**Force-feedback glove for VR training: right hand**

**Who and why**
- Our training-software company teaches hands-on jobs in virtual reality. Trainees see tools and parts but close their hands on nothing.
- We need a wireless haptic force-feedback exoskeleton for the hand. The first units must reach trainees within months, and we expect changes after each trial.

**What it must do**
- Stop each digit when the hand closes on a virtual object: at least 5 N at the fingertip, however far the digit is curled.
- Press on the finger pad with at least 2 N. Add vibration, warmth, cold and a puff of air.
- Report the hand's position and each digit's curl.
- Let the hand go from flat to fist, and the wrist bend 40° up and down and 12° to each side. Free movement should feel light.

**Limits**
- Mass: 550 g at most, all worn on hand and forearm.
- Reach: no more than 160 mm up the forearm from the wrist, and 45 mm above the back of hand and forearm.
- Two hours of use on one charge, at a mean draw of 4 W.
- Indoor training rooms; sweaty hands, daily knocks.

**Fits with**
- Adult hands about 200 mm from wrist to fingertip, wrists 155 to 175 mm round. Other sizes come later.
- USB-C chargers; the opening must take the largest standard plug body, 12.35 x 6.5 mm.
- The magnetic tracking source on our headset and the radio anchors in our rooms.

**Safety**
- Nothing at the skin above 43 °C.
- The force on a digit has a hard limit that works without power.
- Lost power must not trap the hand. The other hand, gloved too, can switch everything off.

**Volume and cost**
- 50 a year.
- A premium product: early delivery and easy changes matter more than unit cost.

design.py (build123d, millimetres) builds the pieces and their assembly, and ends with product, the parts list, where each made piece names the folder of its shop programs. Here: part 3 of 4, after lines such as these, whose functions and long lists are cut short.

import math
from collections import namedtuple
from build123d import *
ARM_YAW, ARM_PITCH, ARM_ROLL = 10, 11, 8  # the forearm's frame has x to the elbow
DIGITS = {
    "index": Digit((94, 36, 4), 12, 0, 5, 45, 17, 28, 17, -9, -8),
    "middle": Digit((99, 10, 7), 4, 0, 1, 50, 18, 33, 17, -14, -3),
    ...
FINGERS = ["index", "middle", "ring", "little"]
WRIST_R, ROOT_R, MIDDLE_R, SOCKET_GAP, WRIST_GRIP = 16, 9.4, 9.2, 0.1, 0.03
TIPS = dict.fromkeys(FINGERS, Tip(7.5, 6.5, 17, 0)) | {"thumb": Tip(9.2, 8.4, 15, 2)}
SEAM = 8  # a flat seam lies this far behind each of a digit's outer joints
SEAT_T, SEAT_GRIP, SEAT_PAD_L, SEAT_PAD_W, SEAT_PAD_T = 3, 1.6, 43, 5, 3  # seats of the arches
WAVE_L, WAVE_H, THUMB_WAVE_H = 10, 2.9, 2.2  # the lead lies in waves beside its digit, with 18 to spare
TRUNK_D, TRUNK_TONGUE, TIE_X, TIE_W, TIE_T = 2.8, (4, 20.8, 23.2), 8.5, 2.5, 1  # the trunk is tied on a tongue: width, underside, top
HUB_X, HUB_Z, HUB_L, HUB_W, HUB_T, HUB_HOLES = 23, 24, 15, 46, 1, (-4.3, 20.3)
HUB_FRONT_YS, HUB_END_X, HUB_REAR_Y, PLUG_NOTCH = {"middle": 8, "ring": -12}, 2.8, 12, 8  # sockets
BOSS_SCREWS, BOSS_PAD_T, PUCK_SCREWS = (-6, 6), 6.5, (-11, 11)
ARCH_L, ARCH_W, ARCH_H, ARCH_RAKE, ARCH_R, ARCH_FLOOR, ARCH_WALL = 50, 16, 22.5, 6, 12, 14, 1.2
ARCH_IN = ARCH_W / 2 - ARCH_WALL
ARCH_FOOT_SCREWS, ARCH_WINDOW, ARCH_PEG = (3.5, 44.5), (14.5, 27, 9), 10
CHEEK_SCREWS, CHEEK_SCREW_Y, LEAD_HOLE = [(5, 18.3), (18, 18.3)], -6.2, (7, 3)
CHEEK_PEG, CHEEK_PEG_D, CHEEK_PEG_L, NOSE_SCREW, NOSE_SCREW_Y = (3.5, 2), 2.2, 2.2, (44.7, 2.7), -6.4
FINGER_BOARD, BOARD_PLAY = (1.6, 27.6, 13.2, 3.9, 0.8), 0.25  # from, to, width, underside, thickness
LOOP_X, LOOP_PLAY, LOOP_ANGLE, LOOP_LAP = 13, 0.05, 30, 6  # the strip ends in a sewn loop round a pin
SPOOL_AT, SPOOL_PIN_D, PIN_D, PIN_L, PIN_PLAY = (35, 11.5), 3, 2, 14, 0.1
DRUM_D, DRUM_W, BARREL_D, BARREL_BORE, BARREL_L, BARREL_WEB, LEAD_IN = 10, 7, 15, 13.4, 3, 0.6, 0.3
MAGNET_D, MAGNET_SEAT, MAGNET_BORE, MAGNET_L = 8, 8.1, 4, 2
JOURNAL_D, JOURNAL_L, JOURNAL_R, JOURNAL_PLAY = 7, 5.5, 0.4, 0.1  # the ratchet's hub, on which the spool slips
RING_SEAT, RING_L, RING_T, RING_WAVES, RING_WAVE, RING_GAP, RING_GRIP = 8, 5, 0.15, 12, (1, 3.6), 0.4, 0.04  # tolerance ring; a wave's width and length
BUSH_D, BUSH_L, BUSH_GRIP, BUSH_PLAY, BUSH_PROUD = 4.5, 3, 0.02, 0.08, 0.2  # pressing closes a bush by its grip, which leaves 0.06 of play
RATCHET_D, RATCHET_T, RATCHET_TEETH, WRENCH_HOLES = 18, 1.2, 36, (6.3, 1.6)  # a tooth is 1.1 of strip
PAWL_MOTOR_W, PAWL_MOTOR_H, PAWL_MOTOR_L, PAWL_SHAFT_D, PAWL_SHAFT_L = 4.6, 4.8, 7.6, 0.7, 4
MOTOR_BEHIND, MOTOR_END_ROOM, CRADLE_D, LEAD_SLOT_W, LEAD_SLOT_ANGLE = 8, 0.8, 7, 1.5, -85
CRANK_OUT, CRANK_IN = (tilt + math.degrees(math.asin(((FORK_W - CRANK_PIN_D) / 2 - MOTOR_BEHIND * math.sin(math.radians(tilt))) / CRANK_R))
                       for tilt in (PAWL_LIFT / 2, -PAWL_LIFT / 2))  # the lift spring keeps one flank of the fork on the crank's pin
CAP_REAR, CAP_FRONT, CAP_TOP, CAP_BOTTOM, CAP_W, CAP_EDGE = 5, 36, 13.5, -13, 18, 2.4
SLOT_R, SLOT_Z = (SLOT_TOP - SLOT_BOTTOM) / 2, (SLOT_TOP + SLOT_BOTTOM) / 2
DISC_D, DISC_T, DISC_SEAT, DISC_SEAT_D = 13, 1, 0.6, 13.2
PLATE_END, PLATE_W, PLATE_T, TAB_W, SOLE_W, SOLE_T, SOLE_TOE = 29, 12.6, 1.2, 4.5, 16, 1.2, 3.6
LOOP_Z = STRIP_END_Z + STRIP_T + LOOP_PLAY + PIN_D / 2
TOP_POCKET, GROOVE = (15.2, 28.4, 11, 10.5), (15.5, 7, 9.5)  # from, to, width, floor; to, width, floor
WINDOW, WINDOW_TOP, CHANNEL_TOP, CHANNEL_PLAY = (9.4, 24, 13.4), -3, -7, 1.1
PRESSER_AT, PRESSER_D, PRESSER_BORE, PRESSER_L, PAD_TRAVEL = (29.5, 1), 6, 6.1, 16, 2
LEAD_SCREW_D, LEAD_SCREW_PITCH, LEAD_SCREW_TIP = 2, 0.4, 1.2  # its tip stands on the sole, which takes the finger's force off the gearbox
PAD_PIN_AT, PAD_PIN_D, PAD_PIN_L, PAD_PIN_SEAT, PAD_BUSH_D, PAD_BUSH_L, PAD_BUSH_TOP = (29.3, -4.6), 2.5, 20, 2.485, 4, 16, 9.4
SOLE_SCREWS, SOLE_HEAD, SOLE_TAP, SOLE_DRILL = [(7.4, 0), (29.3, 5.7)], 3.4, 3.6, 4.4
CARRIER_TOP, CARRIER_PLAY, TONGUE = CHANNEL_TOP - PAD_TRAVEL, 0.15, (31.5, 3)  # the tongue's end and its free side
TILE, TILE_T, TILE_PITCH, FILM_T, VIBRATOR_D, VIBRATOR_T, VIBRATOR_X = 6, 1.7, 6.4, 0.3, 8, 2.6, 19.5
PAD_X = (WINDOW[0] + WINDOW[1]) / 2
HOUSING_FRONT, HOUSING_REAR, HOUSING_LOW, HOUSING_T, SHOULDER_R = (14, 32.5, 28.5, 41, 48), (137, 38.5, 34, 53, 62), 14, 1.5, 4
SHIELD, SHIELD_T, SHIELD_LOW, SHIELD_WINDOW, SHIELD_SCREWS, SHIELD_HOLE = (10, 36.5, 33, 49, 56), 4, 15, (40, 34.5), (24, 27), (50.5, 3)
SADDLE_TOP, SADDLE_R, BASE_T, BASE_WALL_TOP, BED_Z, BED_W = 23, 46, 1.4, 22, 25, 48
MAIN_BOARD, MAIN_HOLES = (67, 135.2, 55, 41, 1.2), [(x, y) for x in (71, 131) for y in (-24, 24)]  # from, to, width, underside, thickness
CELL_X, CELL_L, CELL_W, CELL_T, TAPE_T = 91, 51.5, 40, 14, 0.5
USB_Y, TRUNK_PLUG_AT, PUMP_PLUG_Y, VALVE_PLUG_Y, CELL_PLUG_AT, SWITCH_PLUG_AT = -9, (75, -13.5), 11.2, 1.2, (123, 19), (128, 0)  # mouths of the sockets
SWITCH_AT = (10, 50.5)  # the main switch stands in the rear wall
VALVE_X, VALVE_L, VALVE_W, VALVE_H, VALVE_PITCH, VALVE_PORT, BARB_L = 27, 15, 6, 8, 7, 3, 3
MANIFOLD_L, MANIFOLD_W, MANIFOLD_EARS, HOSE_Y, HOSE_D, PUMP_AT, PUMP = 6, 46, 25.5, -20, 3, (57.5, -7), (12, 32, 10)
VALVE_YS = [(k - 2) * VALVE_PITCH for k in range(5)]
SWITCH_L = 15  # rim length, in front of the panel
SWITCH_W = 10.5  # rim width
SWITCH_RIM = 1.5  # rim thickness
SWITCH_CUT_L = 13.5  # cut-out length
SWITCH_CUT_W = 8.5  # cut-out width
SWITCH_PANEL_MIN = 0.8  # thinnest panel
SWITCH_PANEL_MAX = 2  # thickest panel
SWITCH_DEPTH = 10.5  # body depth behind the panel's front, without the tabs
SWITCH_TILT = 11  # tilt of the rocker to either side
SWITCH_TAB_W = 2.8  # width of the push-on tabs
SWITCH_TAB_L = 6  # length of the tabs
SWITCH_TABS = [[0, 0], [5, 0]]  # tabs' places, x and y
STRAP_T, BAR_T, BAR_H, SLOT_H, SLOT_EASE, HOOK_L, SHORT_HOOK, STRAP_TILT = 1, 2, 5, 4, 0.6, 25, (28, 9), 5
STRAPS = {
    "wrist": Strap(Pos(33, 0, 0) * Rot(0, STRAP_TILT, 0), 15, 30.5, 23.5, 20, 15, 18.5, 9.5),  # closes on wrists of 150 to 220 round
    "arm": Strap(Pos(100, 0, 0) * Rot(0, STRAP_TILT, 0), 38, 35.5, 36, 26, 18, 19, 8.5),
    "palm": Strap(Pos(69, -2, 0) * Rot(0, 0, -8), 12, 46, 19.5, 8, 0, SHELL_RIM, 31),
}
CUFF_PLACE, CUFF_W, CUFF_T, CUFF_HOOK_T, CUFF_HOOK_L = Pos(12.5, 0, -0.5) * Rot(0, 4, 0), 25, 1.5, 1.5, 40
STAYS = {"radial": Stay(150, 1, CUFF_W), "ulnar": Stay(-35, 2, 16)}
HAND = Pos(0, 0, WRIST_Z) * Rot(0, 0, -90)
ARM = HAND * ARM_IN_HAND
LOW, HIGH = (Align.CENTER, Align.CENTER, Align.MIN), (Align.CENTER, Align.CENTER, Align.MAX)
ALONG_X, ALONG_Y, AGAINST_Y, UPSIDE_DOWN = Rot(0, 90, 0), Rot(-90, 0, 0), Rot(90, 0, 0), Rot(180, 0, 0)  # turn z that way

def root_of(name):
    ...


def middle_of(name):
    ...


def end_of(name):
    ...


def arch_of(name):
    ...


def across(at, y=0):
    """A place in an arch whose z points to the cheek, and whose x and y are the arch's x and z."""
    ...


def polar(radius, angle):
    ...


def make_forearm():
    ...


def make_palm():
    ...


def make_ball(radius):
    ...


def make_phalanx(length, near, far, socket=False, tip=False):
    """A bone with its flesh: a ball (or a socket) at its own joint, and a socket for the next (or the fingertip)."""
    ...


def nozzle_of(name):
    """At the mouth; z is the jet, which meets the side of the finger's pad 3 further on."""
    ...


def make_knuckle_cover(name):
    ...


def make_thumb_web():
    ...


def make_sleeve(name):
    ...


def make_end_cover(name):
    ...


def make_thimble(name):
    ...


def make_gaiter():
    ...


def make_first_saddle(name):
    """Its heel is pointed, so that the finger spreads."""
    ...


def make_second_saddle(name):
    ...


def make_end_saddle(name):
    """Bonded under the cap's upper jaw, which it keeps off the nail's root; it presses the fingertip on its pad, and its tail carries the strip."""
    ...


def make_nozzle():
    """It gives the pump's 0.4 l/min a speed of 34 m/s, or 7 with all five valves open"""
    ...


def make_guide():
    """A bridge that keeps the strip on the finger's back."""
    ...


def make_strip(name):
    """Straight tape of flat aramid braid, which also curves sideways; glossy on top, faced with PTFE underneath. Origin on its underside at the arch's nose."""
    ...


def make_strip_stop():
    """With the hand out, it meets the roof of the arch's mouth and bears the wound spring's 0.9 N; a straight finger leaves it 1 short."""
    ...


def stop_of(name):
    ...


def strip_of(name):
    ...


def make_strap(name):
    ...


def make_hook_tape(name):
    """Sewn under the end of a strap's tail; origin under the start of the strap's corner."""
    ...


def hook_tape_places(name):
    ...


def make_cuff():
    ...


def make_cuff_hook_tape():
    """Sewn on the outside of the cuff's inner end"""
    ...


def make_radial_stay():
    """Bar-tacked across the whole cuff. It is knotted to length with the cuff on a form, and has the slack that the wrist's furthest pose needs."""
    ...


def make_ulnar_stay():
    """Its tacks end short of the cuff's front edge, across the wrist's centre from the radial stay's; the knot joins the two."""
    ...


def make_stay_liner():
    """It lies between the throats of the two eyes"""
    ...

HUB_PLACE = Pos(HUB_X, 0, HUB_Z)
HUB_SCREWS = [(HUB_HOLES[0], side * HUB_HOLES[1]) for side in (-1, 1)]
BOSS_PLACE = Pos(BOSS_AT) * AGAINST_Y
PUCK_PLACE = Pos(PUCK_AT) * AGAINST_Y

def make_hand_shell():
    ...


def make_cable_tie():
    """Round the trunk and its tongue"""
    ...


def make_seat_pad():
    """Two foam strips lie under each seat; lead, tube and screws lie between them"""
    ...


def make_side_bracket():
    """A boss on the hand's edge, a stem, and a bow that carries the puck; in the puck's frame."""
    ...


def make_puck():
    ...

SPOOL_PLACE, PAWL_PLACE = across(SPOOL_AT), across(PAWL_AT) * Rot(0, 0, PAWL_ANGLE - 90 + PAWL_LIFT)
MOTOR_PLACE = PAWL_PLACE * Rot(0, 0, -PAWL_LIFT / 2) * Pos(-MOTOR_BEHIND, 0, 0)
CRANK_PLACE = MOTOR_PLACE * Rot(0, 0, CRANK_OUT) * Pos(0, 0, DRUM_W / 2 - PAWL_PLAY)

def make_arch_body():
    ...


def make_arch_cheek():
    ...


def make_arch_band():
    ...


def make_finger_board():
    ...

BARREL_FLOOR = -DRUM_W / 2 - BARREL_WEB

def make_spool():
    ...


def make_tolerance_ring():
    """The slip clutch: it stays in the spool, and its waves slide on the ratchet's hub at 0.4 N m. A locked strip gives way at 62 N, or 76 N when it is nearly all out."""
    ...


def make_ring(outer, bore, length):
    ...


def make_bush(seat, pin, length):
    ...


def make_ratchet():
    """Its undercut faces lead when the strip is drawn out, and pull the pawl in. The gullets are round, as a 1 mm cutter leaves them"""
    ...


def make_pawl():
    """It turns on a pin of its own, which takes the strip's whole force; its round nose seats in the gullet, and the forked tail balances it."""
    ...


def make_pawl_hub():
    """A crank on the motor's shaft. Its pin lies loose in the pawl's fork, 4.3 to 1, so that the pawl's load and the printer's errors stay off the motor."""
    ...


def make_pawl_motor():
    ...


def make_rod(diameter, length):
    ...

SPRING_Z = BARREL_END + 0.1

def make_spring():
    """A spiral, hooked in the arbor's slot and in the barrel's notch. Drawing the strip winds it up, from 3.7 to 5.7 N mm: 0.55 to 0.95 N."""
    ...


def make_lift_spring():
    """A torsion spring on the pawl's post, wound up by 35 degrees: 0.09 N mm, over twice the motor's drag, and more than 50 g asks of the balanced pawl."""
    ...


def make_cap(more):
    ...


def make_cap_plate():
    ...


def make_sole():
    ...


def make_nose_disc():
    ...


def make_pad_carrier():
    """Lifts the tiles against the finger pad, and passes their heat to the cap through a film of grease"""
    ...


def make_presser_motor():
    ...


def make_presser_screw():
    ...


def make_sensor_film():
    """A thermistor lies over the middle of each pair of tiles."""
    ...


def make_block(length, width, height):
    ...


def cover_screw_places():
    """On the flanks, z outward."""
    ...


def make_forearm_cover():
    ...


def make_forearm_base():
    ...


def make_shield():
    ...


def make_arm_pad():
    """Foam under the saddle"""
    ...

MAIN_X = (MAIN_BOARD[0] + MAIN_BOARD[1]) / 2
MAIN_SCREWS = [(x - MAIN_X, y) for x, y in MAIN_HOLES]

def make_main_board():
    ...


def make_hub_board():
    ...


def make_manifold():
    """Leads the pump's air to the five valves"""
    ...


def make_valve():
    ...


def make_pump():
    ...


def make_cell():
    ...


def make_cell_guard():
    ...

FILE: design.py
def make_switch_housing():
    with BuildPart() as housing:
        with Locations((0, 0, SWITCH_RIM / 2)):
            Box(SWITCH_L, SWITCH_W, SWITCH_RIM)
        fillet(housing.edges().filter_by(Axis.Z), 1)
        chamfer(housing.faces().sort_by(Axis.Z)[-1].edges(), 0.5)
        with Locations((0, 0, -SWITCH_DEPTH / 2)):
            Box(SWITCH_CUT_L - 0.3, SWITCH_CUT_W - 0.3, SWITCH_DEPTH)
        with BuildSketch(Plane.XZ):  # snap wedges at both ends; their slopes take every panel thickness
            end = SWITCH_CUT_L / 2 - 0.2
            Polygon((end, -SWITCH_PANEL_MIN), (end + 0.75, -SWITCH_PANEL_MAX - 0.4), (end, -SWITCH_DEPTH * 0.65), align=None)
            mirror(about=Plane.YZ)
        extrude(amount=SWITCH_CUT_W * 0.22, both=True)
        with Locations((0, 0, -2.5 - SWITCH_L / 10)):  # well for the rocker
            Box(SWITCH_CUT_L - 2.3, SWITCH_CUT_W - 1.7, SWITCH_L, align=(Align.CENTER, Align.CENTER, Align.MIN), mode=Mode.SUBTRACT)
        with Locations(Location((0, 0, SWITCH_RIM / 2), (90, 0, 0))):
            Cylinder(0.65, SWITCH_CUT_W - 0.8, mode=Mode.SUBTRACT)  # the rocker's pivots snap in here
        with Locations(*[(x, y, -SWITCH_DEPTH - SWITCH_TAB_L / 2) for x, y in SWITCH_TABS]):
            Box(0.8, SWITCH_TAB_W, SWITCH_TAB_L)
        with Locations(*[Location((x, y, -SWITCH_DEPTH - SWITCH_TAB_L * 0.6), (0, 90, 0)) for x, y in SWITCH_TABS]):
            Cylinder(SWITCH_TAB_W / 7, 2, mode=Mode.SUBTRACT)
    return housing.part


def make_switch_rocker():
    r, slope = SWITCH_CUT_L / 2 - 1.3, math.tan(math.radians(SWITCH_TILT))
    top = SWITCH_RIM / 2 + 0.3  # height of the V's bottom above the pivot
    with BuildPart() as level:
        with BuildSketch(Plane.XZ):
            Circle(r)
            Polygon((0, top), (r, top + r * slope), (r, -2), (-r, -2), (-r, top + r * slope), align=None, mode=Mode.INTERSECT)
        extrude(amount=SWITCH_CUT_W / 2 - 1, both=True)
        with Locations(Location((0, 0, 0), (90, 0, 0))):
            Cylinder(0.6, SWITCH_CUT_W - 0.9)
        with BuildSketch(Plane(Location((0.55 * r, 0, top + 0.55 * r * slope), (0, -SWITCH_TILT, 0)))):
            Rectangle(r * 0.4, 0.6)  # I: on
        extrude(amount=-0.2, mode=Mode.SUBTRACT)
        with BuildSketch(Plane(Location((-0.55 * r, 0, top + 0.55 * r * slope), (0, SWITCH_TILT, 0)))):
            Circle(r * 0.2)  # O: off
            Circle(r * 0.2 - 0.5, mode=Mode.SUBTRACT)
        extrude(amount=-0.2, mode=Mode.SUBTRACT)
    with BuildPart() as rocker:
        with Locations(Location((0, 0, SWITCH_RIM / 2), (0, -SWITCH_TILT, 0))):
            add(level.part)
    return rocker.part


def make_screw(diameter, length, head, height, point=0.2):
    """A pan head screw with a cross recess."""
    with BuildPart() as screw:
        Cylinder(head / 2, height, align=LOW)
        fillet(screw.edges().sort_by(Axis.Z)[-1], height / 2)
        with BuildSketch(Plane.XZ):
            Polygon((0, 0), (0, -length), (max(diameter / 2 - point, 0.2), -length), (diameter / 2, point - length), (diameter / 2, 0), align=None)
        revolve(axis=Axis.Z)
        with Locations((0, 0, height)):
            Box(head / 2, head / 8, height, mode=Mode.SUBTRACT)
            Box(head / 8, head / 2, height, mode=Mode.SUBTRACT)
    return screw.part


def make_sunk_screw(diameter, length, head):
    """A countersunk screw with a cross recess; origin on the top of its head."""
    with BuildPart() as screw:
        with BuildSketch(Plane.XZ):
            Polygon((0, 0), (0, -length), (diameter / 2 - 0.2, -length), (diameter / 2, 0.2 - length), (diameter / 2, (diameter - SOLE_HEAD) / 2), (head / 2, (head - SOLE_HEAD) / 2), (head / 2, 0), align=None)
        revolve(axis=Axis.Z)
        Box(head / 2, head / 8, 1.2, mode=Mode.SUBTRACT)
        Box(head / 8, head / 2, 1.2, mode=Mode.SUBTRACT)
    return screw.part


def make_dowel(diameter, length):
    with BuildPart() as pin:
        Cylinder(diameter / 2, length, align=LOW)
        chamfer(pin.edges().filter_by(GeomType.CIRCLE), 0.15)
    return pin.part


if __name__ == "__main__":
    ROOT, MIDDLE, END, ARCH = ({name: HAND * of(name) for name in DIGITS} for of in (root_of, middle_of, end_of, arch_of))
    ENDS, ARCHES = list(END.values()), list(ARCH.values())
    UPPER, LOWER = ({name: END[name] * Pos(0, 0, side * TIPS[name].more) for name in DIGITS} for side in (1, -1))  # the jaws of the caps
    UPPERS, LOWERS = list(UPPER.values()), list(LOWER.values())
    first = {name: make_phalanx(d.first, ROOT_R, MIDDLE_R, socket=True) for name, d in DIGITS.items()}
    second = {name: make_phalanx(d.second, MIDDLE_R, TIPS[name].joint_r) for name, d in DIGITS.items()}
    knuckle, fingertip, thumb_tip = make_ball(ROOT_R), *[make_phalanx(tip.length, tip.joint_r, tip.end_r, tip=True) for tip in (TIPS["index"], TIPS["thumb"])]
    long_sleeve, thimble, guide, seat_pad, strip_stop = make_sleeve("middle"), make_thimble("index"), make_guide(), make_seat_pad(), make_strip_stop()
    long_saddle, end_saddle, end_cover, nozzle = make_second_saddle("middle"), make_end_saddle("index"), make_end_cover("index"), make_nozzle()
    STRAIGHT = {name: END[name] * Rot(0, -DIGITS[name].end_bend, 0) for name in DIGITS}  # the end joints, in line with their second bones
    arch_body, arch_cheek, arch_band, finger_board = make_arch_body(), make_arch_cheek(), make_arch_band(), make_finger_board()
    spool, clutch, ratchet, pawl, pawl_hub, spring = make_spool(), make_tolerance_ring(), make_ratchet(), make_pawl(), make_pawl_hub(), make_spring()
    pin, spool_pin, pad_pin = make_dowel(PIN_D, PIN_L), make_dowel(SPOOL_PIN_D, PIN_L), make_dowel(PAD_PIN_D, PAD_PIN_L)
    bush, pad_bush, magnet = make_bush(BUSH_D, SPOOL_PIN_D, BUSH_L), make_bush(PAD_BUSH_D, PAD_PIN_D, PAD_BUSH_L), make_ring(MAGNET_D, MAGNET_BORE, MAGNET_L)
    pawl_motor, pawl_shaft, lift_spring = make_pawl_motor(), make_rod(PAWL_SHAFT_D, PAWL_SHAFT_L + 2.9), make_lift_spring()
    cap, cap_plate, sole, carrier, disc = make_cap(TIPS["index"].more), make_cap_plate(), make_sole(), make_pad_carrier(), make_nose_disc()
    presser_motor, presser_screw, vibrator = make_presser_motor(), make_presser_screw(), make_rod(VIBRATOR_D, VIBRATOR_T)
    tile, film, valve = make_block(TILE, TILE, TILE_T), make_sensor_film(), make_valve()
    short_hook, wrist_hook, long_hook = make_block(SHORT_HOOK[1], SHORT_HOOK[0], BAR_T), make_hook_tape("wrist"), make_hook_tape("arm")
    small_screw, cheek_screw, housing_screw = make_screw(1.7, 5, 3.2, 1.4, 1.3), make_screw(1.7, 8, 3.2, 1.4, 1.3), make_screw(2.2, 6.5, 4.2, 1.8, 1.7)
    sole_screw = make_sunk_screw(1.6, 4, 3)
    SWITCH = ARM * Pos(HOUSING_REAR[0], *SWITCH_AT) * ALONG_X * Rot(0, 0, 90)
    MANIFOLD = ARM * Pos(VALVE_X - MANIFOLD_L / 2, 0, BED_Z)
    MAIN = ARM * Pos(MAIN_X, 0, MAIN_BOARD[3])
    CELL = ARM * Pos(CELL_X, 0, BED_Z + TAPE_T)

    assembly = Compound(children=[
        ARM * make_forearm_base(),  # Forearm base-1
        ARM * make_forearm_cover(),  # Forearm cover-1
        ARM * make_shield(),  # Wrist shield-1
        ARM * make_arm_pad(),  # Arm pad-1
        ARM * STRAPS["wrist"].place * make_strap("wrist"),  # Wrist strap-1
        ARM * STRAPS["arm"].place * make_strap("arm"),  # Arm strap-1

        *[ARM * at * wrist_hook for at in hook_tape_places("wrist")],  # Wrist hook tape
        *[HAND * at * short_hook for at in hook_tape_places("palm")],  # Short hook tape
        *[ARM * at * long_hook for at in hook_tape_places("arm")],  # Long hook tape
        MAIN * make_main_board(),  # Main board-1
        SWITCH * make_switch_housing(),  # Main switch-1
        SWITCH * make_switch_rocker(),  # Main switch rocker-1
        CELL * Pos(-2.25, 0, -TAPE_T) * make_block(CELL_L - 9, CELL_W - 8, TAPE_T),  # Cell tape-1
        CELL * make_cell(),  # Cell-1
        CELL * make_cell_guard(),  # Cell guard-1
        ARM * Pos(*PUMP_AT, BED_Z) * make_pump(),  # Air pump-1
        MANIFOLD * make_manifold(),  # Manifold-1
        *[ARM * Pos(VALVE_X, y, BED_Z) * valve for y in VALVE_YS],  # Air valve
        *[MAIN * Pos(x, y, MAIN_BOARD[4]) * housing_screw for x, y in MAIN_SCREWS],  # Housing screw
        *[ARM * Pos(SHIELD[0] + 2, side * SHIELD_SCREWS[0], SHIELD_SCREWS[1]) * Rot(0, -90, 0) * housing_screw for side in (-1, 1)],  # Housing screw
        *[HAND * BOSS_PLACE * Pos(x, 0, 2) * housing_screw for x in BOSS_SCREWS],  # Housing screw
        HAND * make_hand_shell(),  # Hand shell-1
        HAND * make_gaiter(),  # Wrist gaiter-1
        HAND * STRAPS["palm"].place * make_strap("palm"),  # Palm band-1
        HAND * HUB_PLACE * make_hub_board(),  # Hub board-1
        HAND * PUCK_PLACE * make_side_bracket(),  # Side bracket-1
        HAND * PUCK_PLACE * make_puck(),  # Puck-1
        HAND * PUCK_PLACE * Pos(0, -2, 0) * make_block(15, 15, 6),  # Hand tracker-1
        ARM * CUFF_PLACE * make_cuff(),  # Wrist cuff-1
        ARM * CUFF_PLACE * make_cuff_hook_tape(),  # Cuff hook tape-1
        HAND * make_radial_stay(),  # Radial stay-1
        HAND * make_ulnar_stay(),  # Ulnar stay-1
        HAND * make_stay_liner(),  # Stay liner-1
        HAND * Pos(TIE_X, 0, 0) * make_cable_tie(),  # Cable tie-1
        *[ARCH[name] * Pos(0, side * (ARCH_W - SEAT_PAD_W) / 2, -SEAT_T) * seat_pad for name in FINGERS for side in (-1, 1)],  # Seat pad
        *[at * arch_body for at in ARCHES],  # Arch body
        *[at * arch_cheek for at in ARCHES],  # Arch cheek
        *[at * arch_band for at in ARCHES],  # Arch band
        *[at * Pos(sum(FINGER_BOARD[:2]) / 2, 0, FINGER_BOARD[3]) * finger_board for at in ARCHES],  # Finger board
        *[at * SPOOL_PLACE * Pos(0, 0, -PIN_L / 2) * spool_pin for at in ARCHES],  # Spool pin
        *[at * SPOOL_PLACE * spool for at in ARCHES],  # Spool
        *[at * SPOOL_PLACE * Pos(0, 0, z) * bush for at in ARCHES for z in (DRUM_W / 2 - JOURNAL_L, DRUM_W / 2 + RATCHET_T + BUSH_PROUD - BUSH_L)],  # Spool bush
        *[at * SPOOL_PLACE * Pos(0, 0, DRUM_W / 2 - RING_L) * clutch for at in ARCHES],  # Tolerance ring
        *[at * SPOOL_PLACE * Pos(0, 0, BARREL_FLOOR) * magnet for at in ARCHES],  # Encoder magnet
        *[at * SPOOL_PLACE * Pos(0, 0, SPRING_Z) * spring for at in ARCHES],  # Return spring
        *[at * SPOOL_PLACE * Pos(0, 0, DRUM_W / 2) * ratchet for at in ARCHES],  # Ratchet
        *[at * PAWL_PLACE * Pos(0, 0, -PIN_L / 2) * pin for at in ARCHES],  # Dowel pin
        *[at * PAWL_PLACE * Pos(0, 0, DRUM_W / 2) * pawl for at in ARCHES],  # Pawl
        *[at * CRANK_PLACE * pawl_hub for at in ARCHES],  # Pawl hub
        *[at * PAWL_PLACE * lift_spring for at in ARCHES],  # Lift spring
        *[at * MOTOR_PLACE * Pos(0, 0, MOTOR_END_ROOM - ARCH_IN) * pawl_motor for at in ARCHES],  # Pawl motor
        *[at * MOTOR_PLACE * Pos(0, 0, MOTOR_END_ROOM - ARCH_IN + PAWL_MOTOR_L - 2.9) * pawl_shaft for at in ARCHES],  # Pawl motor shaft
        *[at * across(post, CHEEK_SCREW_Y) * cheek_screw for at in ARCHES for post in CHEEK_SCREWS],  # Cheek screw
        *[at * Pos(x, 0, -SEAT_GRIP) * UPSIDE_DOWN * small_screw for at in ARCHES for x in ARCH_FOOT_SCREWS],  # Small screw
        *[HAND * HUB_PLACE * Pos(x, y, HUB_T) * small_screw for x, y in HUB_SCREWS],  # Small screw
        *[HAND * PUCK_PLACE * Pos(x, 0, -SEAT_GRIP) * UPSIDE_DOWN * small_screw for x in PUCK_SCREWS],  # Small screw
        *[MANIFOLD * Pos(0, side * MANIFOLD_EARS, SEAT_GRIP) * small_screw for side in (-1, 1)],  # Small screw
        *[ARM * at * small_screw for at in cover_screw_places()],  # Small screw
        *[at * across(NOSE_SCREW, NOSE_SCREW_Y) * small_screw for at in ARCHES],  # Small screw
        HAND * strip_of("index") * make_strip("index"),  # Index strip-1
        HAND * strip_of("middle") * make_strip("middle"),  # Middle strip-1
        HAND * strip_of("ring") * make_strip("ring"),  # Ring strip-1
        HAND * strip_of("little") * make_strip("little"),  # Little strip-1
        HAND * strip_of("thumb") * make_strip("thumb"),  # Thumb strip-1
        *[HAND * stop_of(name) * strip_stop for name in DIGITS],  # Strip stop
        ROOT["index"] * make_knuckle_cover("index"),  # Index knuckle cover-1
        ROOT["middle"] * make_knuckle_cover("middle"),  # Middle knuckle cover-1
        ROOT["ring"] * make_knuckle_cover("ring"),  # Ring knuckle cover-1
        ROOT["little"] * make_knuckle_cover("little"),  # Little knuckle cover-1
        ROOT["thumb"] * make_thumb_web(),  # Thumb web-1
        MIDDLE["index"] * make_sleeve("index"),  # Index sleeve-1
        *[MIDDLE[name] * long_sleeve for name in ("middle", "ring")],  # Long sleeve
        MIDDLE["little"] * make_sleeve("little"),  # Little sleeve-1
        MIDDLE["thumb"] * make_sleeve("thumb"),  # Thumb sleeve-1
        *[STRAIGHT[name] * end_cover for name in FINGERS],  # End cover
        STRAIGHT["thumb"] * make_end_cover("thumb"),  # Thumb end cover-1
        ROOT["index"] * make_first_saddle("index"),  # Index first saddle-1
        ROOT["middle"] * make_first_saddle("middle"),  # Middle first saddle-1
        ROOT["ring"] * make_first_saddle("ring"),  # Ring first saddle-1
        ROOT["little"] * make_first_saddle("little"),  # Little first saddle-1
        MIDDLE["index"] * make_second_saddle("index"),  # Index second saddle-1
        *[MIDDLE[name] * long_saddle for name in ("middle", "ring")],  # Long second saddle
        MIDDLE["little"] * make_second_saddle("little"),  # Little second saddle-1
        MIDDLE["thumb"] * make_second_saddle("thumb"),  # Thumb second saddle-1
        *[END[name] * end_saddle for name in FINGERS],  # End saddle
        END["thumb"] * make_end_saddle("thumb"),  # Thumb end saddle-1
        *[END[name] * nozzle_of(name) * nozzle for name in DIGITS],  # Air nozzle
        *[END[name] * thimble for name in FINGERS],  # Thimble
        END["thumb"] * make_thimble("thumb"),  # Thumb thimble-1
        *[ROOT[name] * Pos(DIGITS[name].first - SEAM, 0, 0) * guide for name in FINGERS],  # Guide
        *[END[name] * cap for name in FINGERS],  # Cap
        END["thumb"] * make_cap(TIPS["thumb"].more),  # Thumb cap-1
        *[at * cap_plate for at in UPPERS],  # Cap plate
        *[at * across((LOOP_X, LOOP_Z), PIN_L / 2) * pin for at in UPPERS],  # Dowel pin
        *[at * Pos(VIBRATOR_X, 0, TOP_POCKET[3]) * vibrator for at in UPPERS],  # Vibrator
        *[at * Pos(CAP_FRONT - DISC_SEAT, 0, SLOT_Z) * ALONG_X * disc for at in ENDS],  # Nose disc
        *[at * sole for at in LOWERS],  # Sole
        *[at * carrier for at in LOWERS],  # Pad carrier
        *[at * Pos(*PAD_PIN_AT, CAP_BOTTOM + 0.1) * pad_pin for at in LOWERS],  # Pad pin
        *[at * Pos(*PAD_PIN_AT, PAD_BUSH_TOP - PAD_BUSH_L) * pad_bush for at in LOWERS],  # Pad bush
        *[at * Pos(PAD_X + a * TILE_PITCH / 2, b * TILE_PITCH / 2, CARRIER_TOP) * tile for at in LOWERS for a in (-1, 1) for b in (-1, 1)],  # Thermal tile
        *[at * Pos(PAD_X, 0, CARRIER_TOP + TILE_T) * film for at in LOWERS],  # Sensor film
        *[at * Pos(*PRESSER_AT, CHANNEL_TOP) * presser_motor for at in LOWERS],  # Presser motor
        *[at * Pos(*PRESSER_AT, CHANNEL_TOP) * presser_screw for at in LOWERS],  # Presser screw
        *[at * Pos(x, y, CAP_BOTTOM - SOLE_T) * UPSIDE_DOWN * sole_screw for at in LOWERS for x, y in SOLE_SCREWS],  # Sole screw
        ARM * make_forearm(),  # Wearer forearm-1
        HAND * make_ball(WRIST_R),  # Wearer wrist-1
        HAND * make_palm(),  # Wearer palm-1
        *[at * knuckle for at in ROOT.values()],  # Wearer knuckle
        ROOT["index"] * first["index"],  # Wearer index first bone-1
        ROOT["middle"] * first["middle"],  # Wearer middle first bone-1
        ROOT["ring"] * first["ring"],  # Wearer ring first bone-1
        ROOT["little"] * first["little"],  # Wearer little first bone-1
        ROOT["thumb"] * first["thumb"],  # Wearer thumb first bone-1
        MIDDLE["index"] * second["index"],  # Wearer index second bone-1
        MIDDLE["middle"] * second["middle"],  # Wearer middle second bone-1
        MIDDLE["ring"] * second["ring"],  # Wearer ring second bone-1
        MIDDLE["little"] * second["little"],  # Wearer little second bone-1
        MIDDLE["thumb"] * second["thumb"],  # Wearer thumb second bone-1
        *[END[name] * fingertip for name in FINGERS],  # Wearer fingertip
        END["thumb"] * thumb_tip,  # Wearer thumb tip-1
    ])

    BLACK, WHITE, SOFT, KNIT, TAPE, WEBBING = "#1c1c1e plastic", "white paint", "#232325 rubber", "#232325 fabric", "#7d93a8 plastic", "#22262c fabric"

    def made(name, material, finish, **more):
        return {name: {"folder": name.lower().replace(" ", "_"), "material": material, "finish": finish, **more}}

    def bought(name, what, material, finish, grams, **more):
        return {name: {"bought": what, "material": material, "finish": finish, "grams": grams, **more}}

    def wearer(part, grams):
        return bought(f"Wearer {part}", "jointed foam hand form, standing for the wearer", "foam", "#c4927f plastic", grams, prop=True)

    def entries(*parts):
        return {name: entry for part in parts for name, entry in part.items()}

    PAWL_MOTOR = "DC motor 4.6 x 4.8 x 11.6, 3.7 V, 0.1 A"
    PRESSER = "planetary gear motor 6 mm, 26:1, 3.7 V, 0.1 A, 1200 rpm, with lead screw M2"
    CELL_NAME = "lithium polymer pouch cell 144050, 3.7 V, 3100 mAh, 3 C, with protection and thermistor, plug"
    SWITCH_NAME = "rectangular rocker switch 15 x 10.5, cut-out 13.5 x 8.5, 1-pole, 3 A"
    pieces = entries(
        *[made(name, "PA12", BLACK) for name in ("Forearm base", "Wrist shield", "Hand shell", "Side bracket", "Arch body", "Arch cheek", "End saddle", "Thumb end saddle")],
        *[made(f"{name.title()} first saddle", "PA12", BLACK) for name in FINGERS],
        *[made(f"{name} second saddle", "PA12", BLACK) for name in ("Index", "Long", "Little", "Thumb")],
        *[made(name, "PA12", WHITE) for name in ("Forearm cover", "Arch band", "Guide", "Puck", "Strip stop")],
        made("Cap plate", "PA12", "#38383a plastic"),
        made("Manifold", "PA12", "grey paint"),
        *[made(name, "rubber CR", SOFT) for name in ("Wrist gaiter", "Thimble", "Thumb thimble", "Nose disc")],
        *[made(name, "fabric", KNIT) for name in ("Thumb web", "Index sleeve", "Long sleeve", "Little sleeve", "Thumb sleeve", "End cover", "Thumb end cover")],
        *[made(f"{name.title()} knuckle cover", "fabric", KNIT) for name in FINGERS],
        *[made(f"{name.title()} strip", "fabric", TAPE) for name in DIGITS],
        *[made(name, "fabric", WEBBING) for name in ("Wrist cuff", "Wrist strap", "Arm strap", "Palm band")],
        *[made(name, "foam", "dark grey foam") for name in ("Arm pad", "Seat pad")],
        *[made(name, "aluminium 6061-T6", "aluminium") for name in ("Cap", "Thumb cap")],
        made("Sole", "aluminium 5052-H32", "black anodised aluminium"),
        made("Pad carrier", "aluminium 6061-T6", "aluminium", threads=[{"male": False, "d": LEAD_SCREW_D, "pitch": LEAD_SCREW_PITCH, "from": [*PRESSER_AT, CAP_BOTTOM], "to": [*PRESSER_AT, CARRIER_TOP]}]),
        made("Spool", "aluminium 6061-T6", "aluminium"),
        made("Ratchet", "stainless steel 420", "stainless steel"),
        made("Pawl", "stainless steel 420", "stainless steel"),
        made("Pawl hub", "brass C360", "brass"),
        made("Air nozzle", "brass C260", "brass"),
        *[made(name, "FR4", "green plastic") for name in ("Main board", "Hub board", "Finger board")],
        bought("Cell", CELL_NAME, "foil pouch, lithium polymer", "silver foil", 56),
        bought("Cell guard", CELL_NAME, "circuit board under polyimide tape", "yellow tape", 1),
        bought("Cell tape", "double-sided foam tape 0.5", "foam", "white plastic", 0.2),
        bought("Short hook tape", "hook-and-loop tape 28 x 9", "fabric", WEBBING, 0.2),
        bought("Wrist hook tape", "hook-and-loop tape 13 x 25", "fabric", WEBBING, 0.25),
        bought("Cuff hook tape", "hook-and-loop tape 23 x 40", "fabric", WEBBING, 0.7),
        *[bought(name, "braided polyethylene cord 2, 3 kN", "fabric", WEBBING, grams) for name, grams in (("Radial stay", 0.4), ("Ulnar stay", 0.1))],
        bought("Stay liner", "PTFE tube 2.4 x 3.2, AWG 11", "PTFE", "white plastic", 0.7, flexible=True),
        bought("Cable tie", "cable tie 2.5 x 100", "pa66", "black plastic", 0.1),
        bought("Long hook tape", "hook-and-loop tape 36 x 25", "fabric", WEBBING, 0.7),
        bought("Main switch", SWITCH_NAME, "pa66", "black plastic", 1.4),
        bought("Main switch rocker", SWITCH_NAME, "pa66", "black plastic", 0.5),
        bought("Air pump", "micro diaphragm air pump 3.7 V 0.6 W, 0.4 l/min", "steel", "zinc steel", 11),
        bought("Air valve", "micro solenoid air valve 3.7 V 0.3 W, normally shut", "steel", "zinc steel", 2.8),
        bought("Hand tracker", "six-axis magnetic tracking receiver with inertial sensor, 3.7 V 0.2 W, I2C, 15 x 15 x 6", "FR4", "blue plastic", 2.5),
        bought("Spool bush", "polymer plain bush 3 x 4.5 x 3", "acetal (POM)", "cream plastic", 0.04),
        bought("Tolerance ring", "torque-limiting tolerance ring 7 x 8 x 5, greased, slips at 0.4 N m", "stainless spring steel 301", "stainless steel", 0.2),
        bought("Pad bush", "polymer plain bush 2.5 x 4 x 16", "acetal (POM)", "cream plastic", 0.17),
        bought("Encoder magnet", "ring magnet 8 x 4 x 2, magnetised across, neodymium", "neodymium", "nickel", 0.6),
        bought("Return spring", "spiral power spring 0.12 x 2.2 x 300, 6 N mm, in its keeper ring", "stainless spring steel 301", "stainless steel", 0.6, flexible=True),
        bought("Lift spring", "torsion spring, wire 0.2, 4.5 across, 7 turns, 0.09 N mm", "stainless spring steel 301", "stainless steel", 0.027, flexible=True),
        bought("Pawl motor", PAWL_MOTOR, "steel", "zinc steel", 0.7),
        bought("Pawl motor shaft", PAWL_MOTOR, "steel", "steel", 0.02),
        bought("Presser motor", PRESSER, "steel", "black plastic", 1.3),
        bought("Presser screw", PRESSER, "steel", "steel", 0.2, threads=[{"male": True, "d": LEAD_SCREW_D, "pitch": LEAD_SCREW_PITCH, "from": [0, 0, -0.1], "to": [0, 0, CAP_BOTTOM - CHANNEL_TOP]}]),
        bought("Thermal tile", "thermoelectric tile 6 x 6 x 1.7, 1.85 V 0.19 W, two in series", "ceramic", "white plastic", 0.25),
        bought("Sensor film", "force-sensing film with two thermistors 10 k, 12 x 12", "polyimide", "#b8742a plastic", 0.06),
        bought("Vibrator", "coin vibration motor 8 x 2.6, 3 V 0.2 W", "steel", "nickel", 0.8),
        bought("Dowel pin", "hardened dowel pin 2 x 14, ISO 8734", "hardened stainless steel", "stainless steel", 0.35),
        bought("Spool pin", "hardened dowel pin 3 x 14, ISO 8734", "hardened stainless steel", "stainless steel", 0.77),
        bought("Pad pin", "hardened dowel pin 2.5 x 20, ISO 8734", "hardened stainless steel", "stainless steel", 0.76),
        bought("Sole screw", "countersunk screw M1.6 x 4, ISO 7046, with locking patch", "steel", "blackened steel", 0.06, threads=[{"male": True, "d": 1.6, "pitch": 0.35, "from": [0, 0, -0.9], "to": [0, 0, -4]}]),
        *[{name: {"bought": size, "finish": "blackened steel"}} for name, size in (
            ("Housing screw", "TAPPING 2.2x6.5"), ("Small screw", "TAPPING 1.7x5"), ("Cheek screw", "TAPPING 1.7x8"))],
        wearer("forearm", 18), wearer("wrist", 0.5), wearer("palm", 5), wearer("knuckle", 0.1), wearer("fingertip", 0.1), wearer("thumb tip", 0.2),
        *[wearer(f"{name} {bone} bone", 0.3) for name in DIGITS for bone in ("first", "second")])

    def point(frame, *at):
        return [round(v, 3) for v in (frame * Pos(*at)).position]

    def way(frame, *along):
        return [round(v, 5) for v in (frame * Pos(*along)).position - frame.position]

    def copies(piece, first, last=None):
        return [f"{piece}-{k}" for k in range(first, (last or first) + 1)]

    def hinge(name, on, moves, frame, axis, limits=None, **more):
        return {"name": name, "type": "hinge", "on": on, "moves": moves, "at": point(frame, 0, 0, 0), "axis": way(frame, *axis), **({"range": limits} if limits else {}), **more}

    def put(what, frame=None, along=(0, 0, 1), travel=30):
        return {"put": what if isinstance(what, list) else [what], **({"from": way(frame, *along), "travel": travel} if frame else {})}

    def cable(diameter, finish, *stretches):
        """Each stretch is a body, a frame, and points in that frame."""
        stops = [(body, Vector(point(frame, *at))) for body, frame, *points in stretches for at in points]
        heading = lambda k: sum(((b[1] - a[1]).normalized() for a, b in zip(stops[max(k - 1, 0):k + 1], stops[max(k, 1):k + 2])), Vector()).normalized()
        return {"d": diameter, "finish": finish, "through": [[body, list(at), [round(v, 3) for v in heading(k)]] for k, (body, at) in enumerate(stops)]}

    X, Y, Z, BACK_X, BACK_Y, DOWN = (1, 0, 0), (0, 1, 0), (0, 0, 1), (-1, 0, 0), (0, -1, 0), (0, 0, -1)
    CRANK_TRAVEL = round(CRANK_IN - CRANK_OUT)
    WRIST_RANGE, KNUCKLE_RANGE, MIDDLE_RANGE, END_RANGE, THUMB_RANGE = 45, 90, 100, 80, 55
    SPREAD = {"index": [-22, 18], "middle": [-24, 16], "ring": [-17, 23], "little": [-8, 32]}
    SLEEVES = dict(zip(DIGITS, ("Index sleeve-1", "Long sleeve-1", "Long sleeve-2", "Little sleeve-1", "Thumb sleeve-1")))
    SADDLES = dict(zip(DIGITS, ("Index second saddle-1", "Long second saddle-1", "Long second saddle-2", "Little second saddle-1", "Thumb second saddle-1")))
    TUBE_YS = dict(zip(("thumb", *FINGERS), zip(reversed(VALVE_YS), (17, 11.5, 7, -5.5, -9.5))))  # at the valve, and where it passes under the shell
    CORDS = [f"{name.title()} stay-1" for name in STAYS]
    HOOK_TAPES = {"Wrist strap-1": copies("Wrist hook tape", 1, 2), "Palm band-1": copies("Short hook tape", 1, 2), "Arm strap-1": copies("Long hook tape", 1, 2)}
    PUCK, HUB, BOSS = HAND * PUCK_PLACE, HAND * HUB_PLACE, HAND * BOSS_PLACE

    bodies = {
        "forearm": ["Forearm base-1", "Wearer forearm-1", "Wrist cuff-1", "Cuff hook tape-1", "Ulnar stay-1"],
        "rocker": ["Main switch rocker-1"],
        "wrist": ["Wearer wrist-1"],
        "hand": ["Hand shell-1", "Wearer palm-1", "Wrist gaiter-1", "Palm band-1", "Hub board-1", "Side bracket-1", "Puck-1", "Hand tracker-1", *copies("Seat pad", 1, 8), *HOOK_TAPES["Palm band-1"],
                 *copies("Housing screw", 7, 8), *copies("Small screw", 11, 14), "Cable tie-1", "Stay liner-1", "Radial stay-1"],
    }
    joints = [
        hinge("wrist deviation", "forearm", "wrist", HAND, Z, [-15 - ARM_YAW, 15 - ARM_YAW], holds_by=["Wearer wrist-1", "Wearer forearm-1"]),
        hinge("wrist flexion", "wrist", "hand", HAND * Rot(0, 0, -ARM_YAW), Y, [ARM_PITCH - WRIST_RANGE, ARM_PITCH + WRIST_RANGE], holds_by=["Wearer palm-1", "Wearer wrist-1"]),
    ]
    joints += [hinge("main switch", "forearm", "rocker", SWITCH * Pos(0, 0, SWITCH_RIM / 2), Y, [0, 2 * SWITCH_TILT], holds_by=["Main switch-1", "Main switch rocker-1"])]
    joins = [
        ["Arm pad-1", "Forearm base-1", "glue"], ["Cell tape-1", "Forearm base-1", "glue"], ["Cell-1", "Cell tape-1", "glue"], ["Air pump-1", "Forearm base-1", "glue"],
        *[[valve, "Manifold-1", "glue"] for valve in copies("Air valve", 1, 5)],
        *[[tape, strap, "sew"] for strap, tapes in HOOK_TAPES.items() for tape in tapes],
        ["Wrist strap-1", "Forearm base-1", "tie"], ["Arm strap-1", "Forearm base-1", "tie"], ["Palm band-1", "Hand shell-1", "tie"],  # folded over their bars and closed by hook and loop
        ["Wrist gaiter-1", "Hand shell-1", "glue"], ["Wrist gaiter-1", "Wrist shield-1", "glue"],  # neoprene cement on primer, with 0.15 MPa at a fully bent wrist; the open rim stretches up to reach the hub
        ["Hand tracker-1", "Side bracket-1", "glue"], ["Main switch-1", "Forearm base-1", "snap"],
        *[[pad, "Hand shell-1", "glue"] for pad in copies("Seat pad", 1, 8)], ["Cable tie-1", "Hand shell-1", "tie"],
        ["Cuff hook tape-1", "Wrist cuff-1", "sew"], *[[cord, "Wrist cuff-1", "sew"] for cord in CORDS], [*CORDS, "tie"],
    ]
    slings = [["Wrist gaiter-1", "forearm", "hand"]]
    slings += [["Radial stay-1", "forearm", "hand"]]  # both its ends are fast to the cuff, and it slides through the liner
    bends = [["Thumb sleeve-1", "Hand shell-1"], ["Thumb sleeve-1", "Small screw-10"], ["Wrist cuff-1", "Hand shell-1"]]
    springs, followers, couples, drives, tools, stops = [], [], [], [], [], []
    built_aside, on_the_hand, at_the_tips = [], [], []

    # Supply: one protected lithium polymer cell, 3.7 V, 9.3 A, charged from USB-C at 5 V and 0.5 A; a 5 A fuse guards all that follows. With all on at once the glove takes 4.4 A.
    #   Logic rail, 3.3 V, 0.5 A, through the main switch and a regulator: radio controller, position tracker and inertial sensor on the main board. A buffer parts the hand's I2C bus from theirs.
    #   Actuator rail, 3.7 V, 4 A: through a load switch that comes on in 3 ms, and opens when the logic loses its supply or resets; it feeds pump, valves, and by the trunk (two 2.5 A contacts a pole) the hub.
    #   Pump (0.16 A) and five valves (0.08 A each): low-side switches on the main board, a two-core lead to each.
    #   Each finger board, 0.65 A at most: a four-core lead from the hub (supply and I2C) behind a resettable 0.75 A fuse. Its first dual bridge drives the pawl motor (0.1 A, own lead) and the presser
    #   (0.1 A, 0.25 A stalled); its second the warm and the cool pair of tiles (0.1 A each); each bridge limits itself to 0.3 A. A high-side switch and a resistor feed the vibrator (0.08 A, 3 V).
    #   The spool's angle sensor is on the board. Presser, tiles, vibrator, force film and both thermistors hang on the twelve-core finger lead. Each pair of tiles has its own thermistor and window comparator;
    #   either shuts off all tiles, and only these, when its pair passes 40 C or its core breaks or shorts, and the presser draws the pad back. Without power the lift spring takes the pawl out as soon as
    #   the finger eases; until then a locked strip slips at 62 to 76 N.
    #   Hand tracker in the puck: a four-core lead from the hub. It places the hand to a millimetre in the field of a source worn with the headset; the forearm's ultra-wideband tracker places
    #   the wearer among the room's anchors. Source and anchors belong to the headset and the room.
    #   Stop: the rocker of the main switch, which a capped finger can knock, cuts every drive; the caps are open at the sides and pull off.
    # Air: pump, hose, manifold, a valve for each digit, and a silicone tube to a nozzle that blows on the fingertip. The leads are bedded in silicone where they end in a cap.
    LEAD, TUBE, WIRE, board_top = "black rubber", "#b9c4cc plastic", "red plastic", MAIN_BOARD[3] + MAIN_BOARD[4] + 1.5
    PAIR = ((WIRE, 0.35), ("black plastic", -0.35))  # two cores side by side
    port_z, hub_rear, plug_z = BED_Z + VALVE_H / 2, HUB_X - HUB_L / 2, HUB_Z + HUB_T + 1.5

    def service_loop(y):
        """From a valve up over the pump, round, and forward to the wrist: it gives 30 to a bent wrist."""
        outlet, radius = VALVE_X + VALVE_L + BARB_L, 4.6
        arcs = [(outlet, 1, (-90, -40)), (outlet + 2 * radius, 1, (140, 90)), (outlet + 3 * radius, 3, (-90, -45, 0, 45, 90))]
        rounds = [Vector(x, port_z + level * radius) + Vector(polar(radius, angle)) for x, level, angles in arcs for angle in angles]
        return [(outlet - BARB_L / 2, y, port_z), *[(p.X, y, p.Y) for p in rounds], (45, y, 44), (21, y, 34.8), (10, y, 30.5)]

    def wave(along, height):
        """The height of a line of arcs, up and down in turn, so far from a crest."""
        radius, turns = (WAVE_L ** 2 / 4 + height ** 2) / (2 * height), round(along / WAVE_L)
        return (-1) ** turns * (math.sqrt(radius ** 2 - (along - turns * WAVE_L) ** 2) - radius + height)

    cables = [
        cable(TRUNK_D, LEAD, ("forearm", ARM, (*TRUNK_PLUG_AT, board_top), (83, -14, 45.5), (93, -14.5, 48), (102, -5.5, 49), (93, 4, 49.5), (70, 3.5, 49), (45, 3.5, 42), (24, 3, 35.6), (12, 2, 30.5)),  # the loop gives 40 to a bent wrist
              ("hand", HAND, *[(x, 0, TRUNK_TONGUE[2] + TRUNK_D / 2) for x in (TIE_X - 1, TIE_X + TIE_W)], (hub_rear, 0, plug_z - 0.2))),
        *[cable(1.4, colour, ("forearm", ARM, (CELL_X + CELL_L / 2, 4 - dx, 32.5), (119.5, 4.3 - dx, 32.5), (CELL_PLUG_AT[0] + 0.5 + dx * 0.5, 8.5 - dx * 0.8, 33.4), (CELL_PLUG_AT[0] + dx, 20, 34.2),
                              *[(CELL_PLUG_AT[0] + dx, MAIN_BOARD[2] / 2 + y, board_top - 4.7 + z) for y, z in (polar(4.7, angle) for angle in range(-90, 91, 45))], (CELL_PLUG_AT[0] + dx, CELL_PLUG_AT[1], board_top)))
          for colour, dx in ((WIRE, 3), ("white plastic", 1), ("black plastic", -3))],
        *[cable(1, WIRE, ("forearm", SWITCH, (x, 0, -SWITCH_DEPTH - 5), (x - 0.3, 0, -SWITCH_DEPTH - 7.5)), ("forearm", ARM, (115 - x / 2, 5 + x / 2, 48.5), (119, 0.5 - x / 5, 45), (SWITCH_PLUG_AT[0], SWITCH_PLUG_AT[1] + 0.5 - x / 5, board_top)))
          for x, _ in SWITCH_TABS],
        *[cable(0.6, colour, ("forearm", ARM * Pos(0, 0, z), (PUMP_AT[0] - 2, PUMP_AT[1] + PUMP[1] / 2, 30), (55.7, 12, 30.3), (58, 14.8, 32), (61.5, 12.6 + z, 36.6), (64.5, 11.5 + z, 42), (MAIN_BOARD[0] + 1, PUMP_PLUG_Y, board_top)))
          for colour, z in PAIR],
        cable(HOSE_D, TUBE, ("forearm", ARM, (PUMP_AT[0] - PUMP[0] / 2 - 1, HOSE_Y, port_z), (VALVE_X - 1.5, HOSE_Y, port_z))),
        *[cable(0.6, colour, ("forearm", ARM * Pos(0, beside, 0), (VALVE_X + 8, y + 2, BED_Z + VALVE_H), (40, y + 3, 34.8), (50, y + 3, 35.8), (59, VALVE_PLUG_Y + y * 0.5 + 1, 35.9), (63.8, VALVE_PLUG_Y + y * 0.3, 38.2), (65.2, VALVE_PLUG_Y + y * 0.3, 42.2), (MAIN_BOARD[0] + 1, VALVE_PLUG_Y + y * 0.3, board_top)))
          for y in VALVE_YS for colour, beside in PAIR],
        cable(1.2, LEAD, ("hand", HAND, (hub_rear, -HUB_REAR_Y, plug_z), (10.5, -12.5, 26), (8.3, -15, 21.5), (9.5, -18.5, 15.5), (15, -23.5, 11.3), (30, -35.5, 3.5), (43, -42, 2), (51, -45, 2)), ("hand", BOSS, (0, 0, -3), (0, -0.3, 2), (0, -4, 5), (0, -13, 6)),
              ("hand", PUCK, (0, 11, -11), (0, 9, -5), (0, 8.5, 0), (0, 5.5, 2))),
    ]
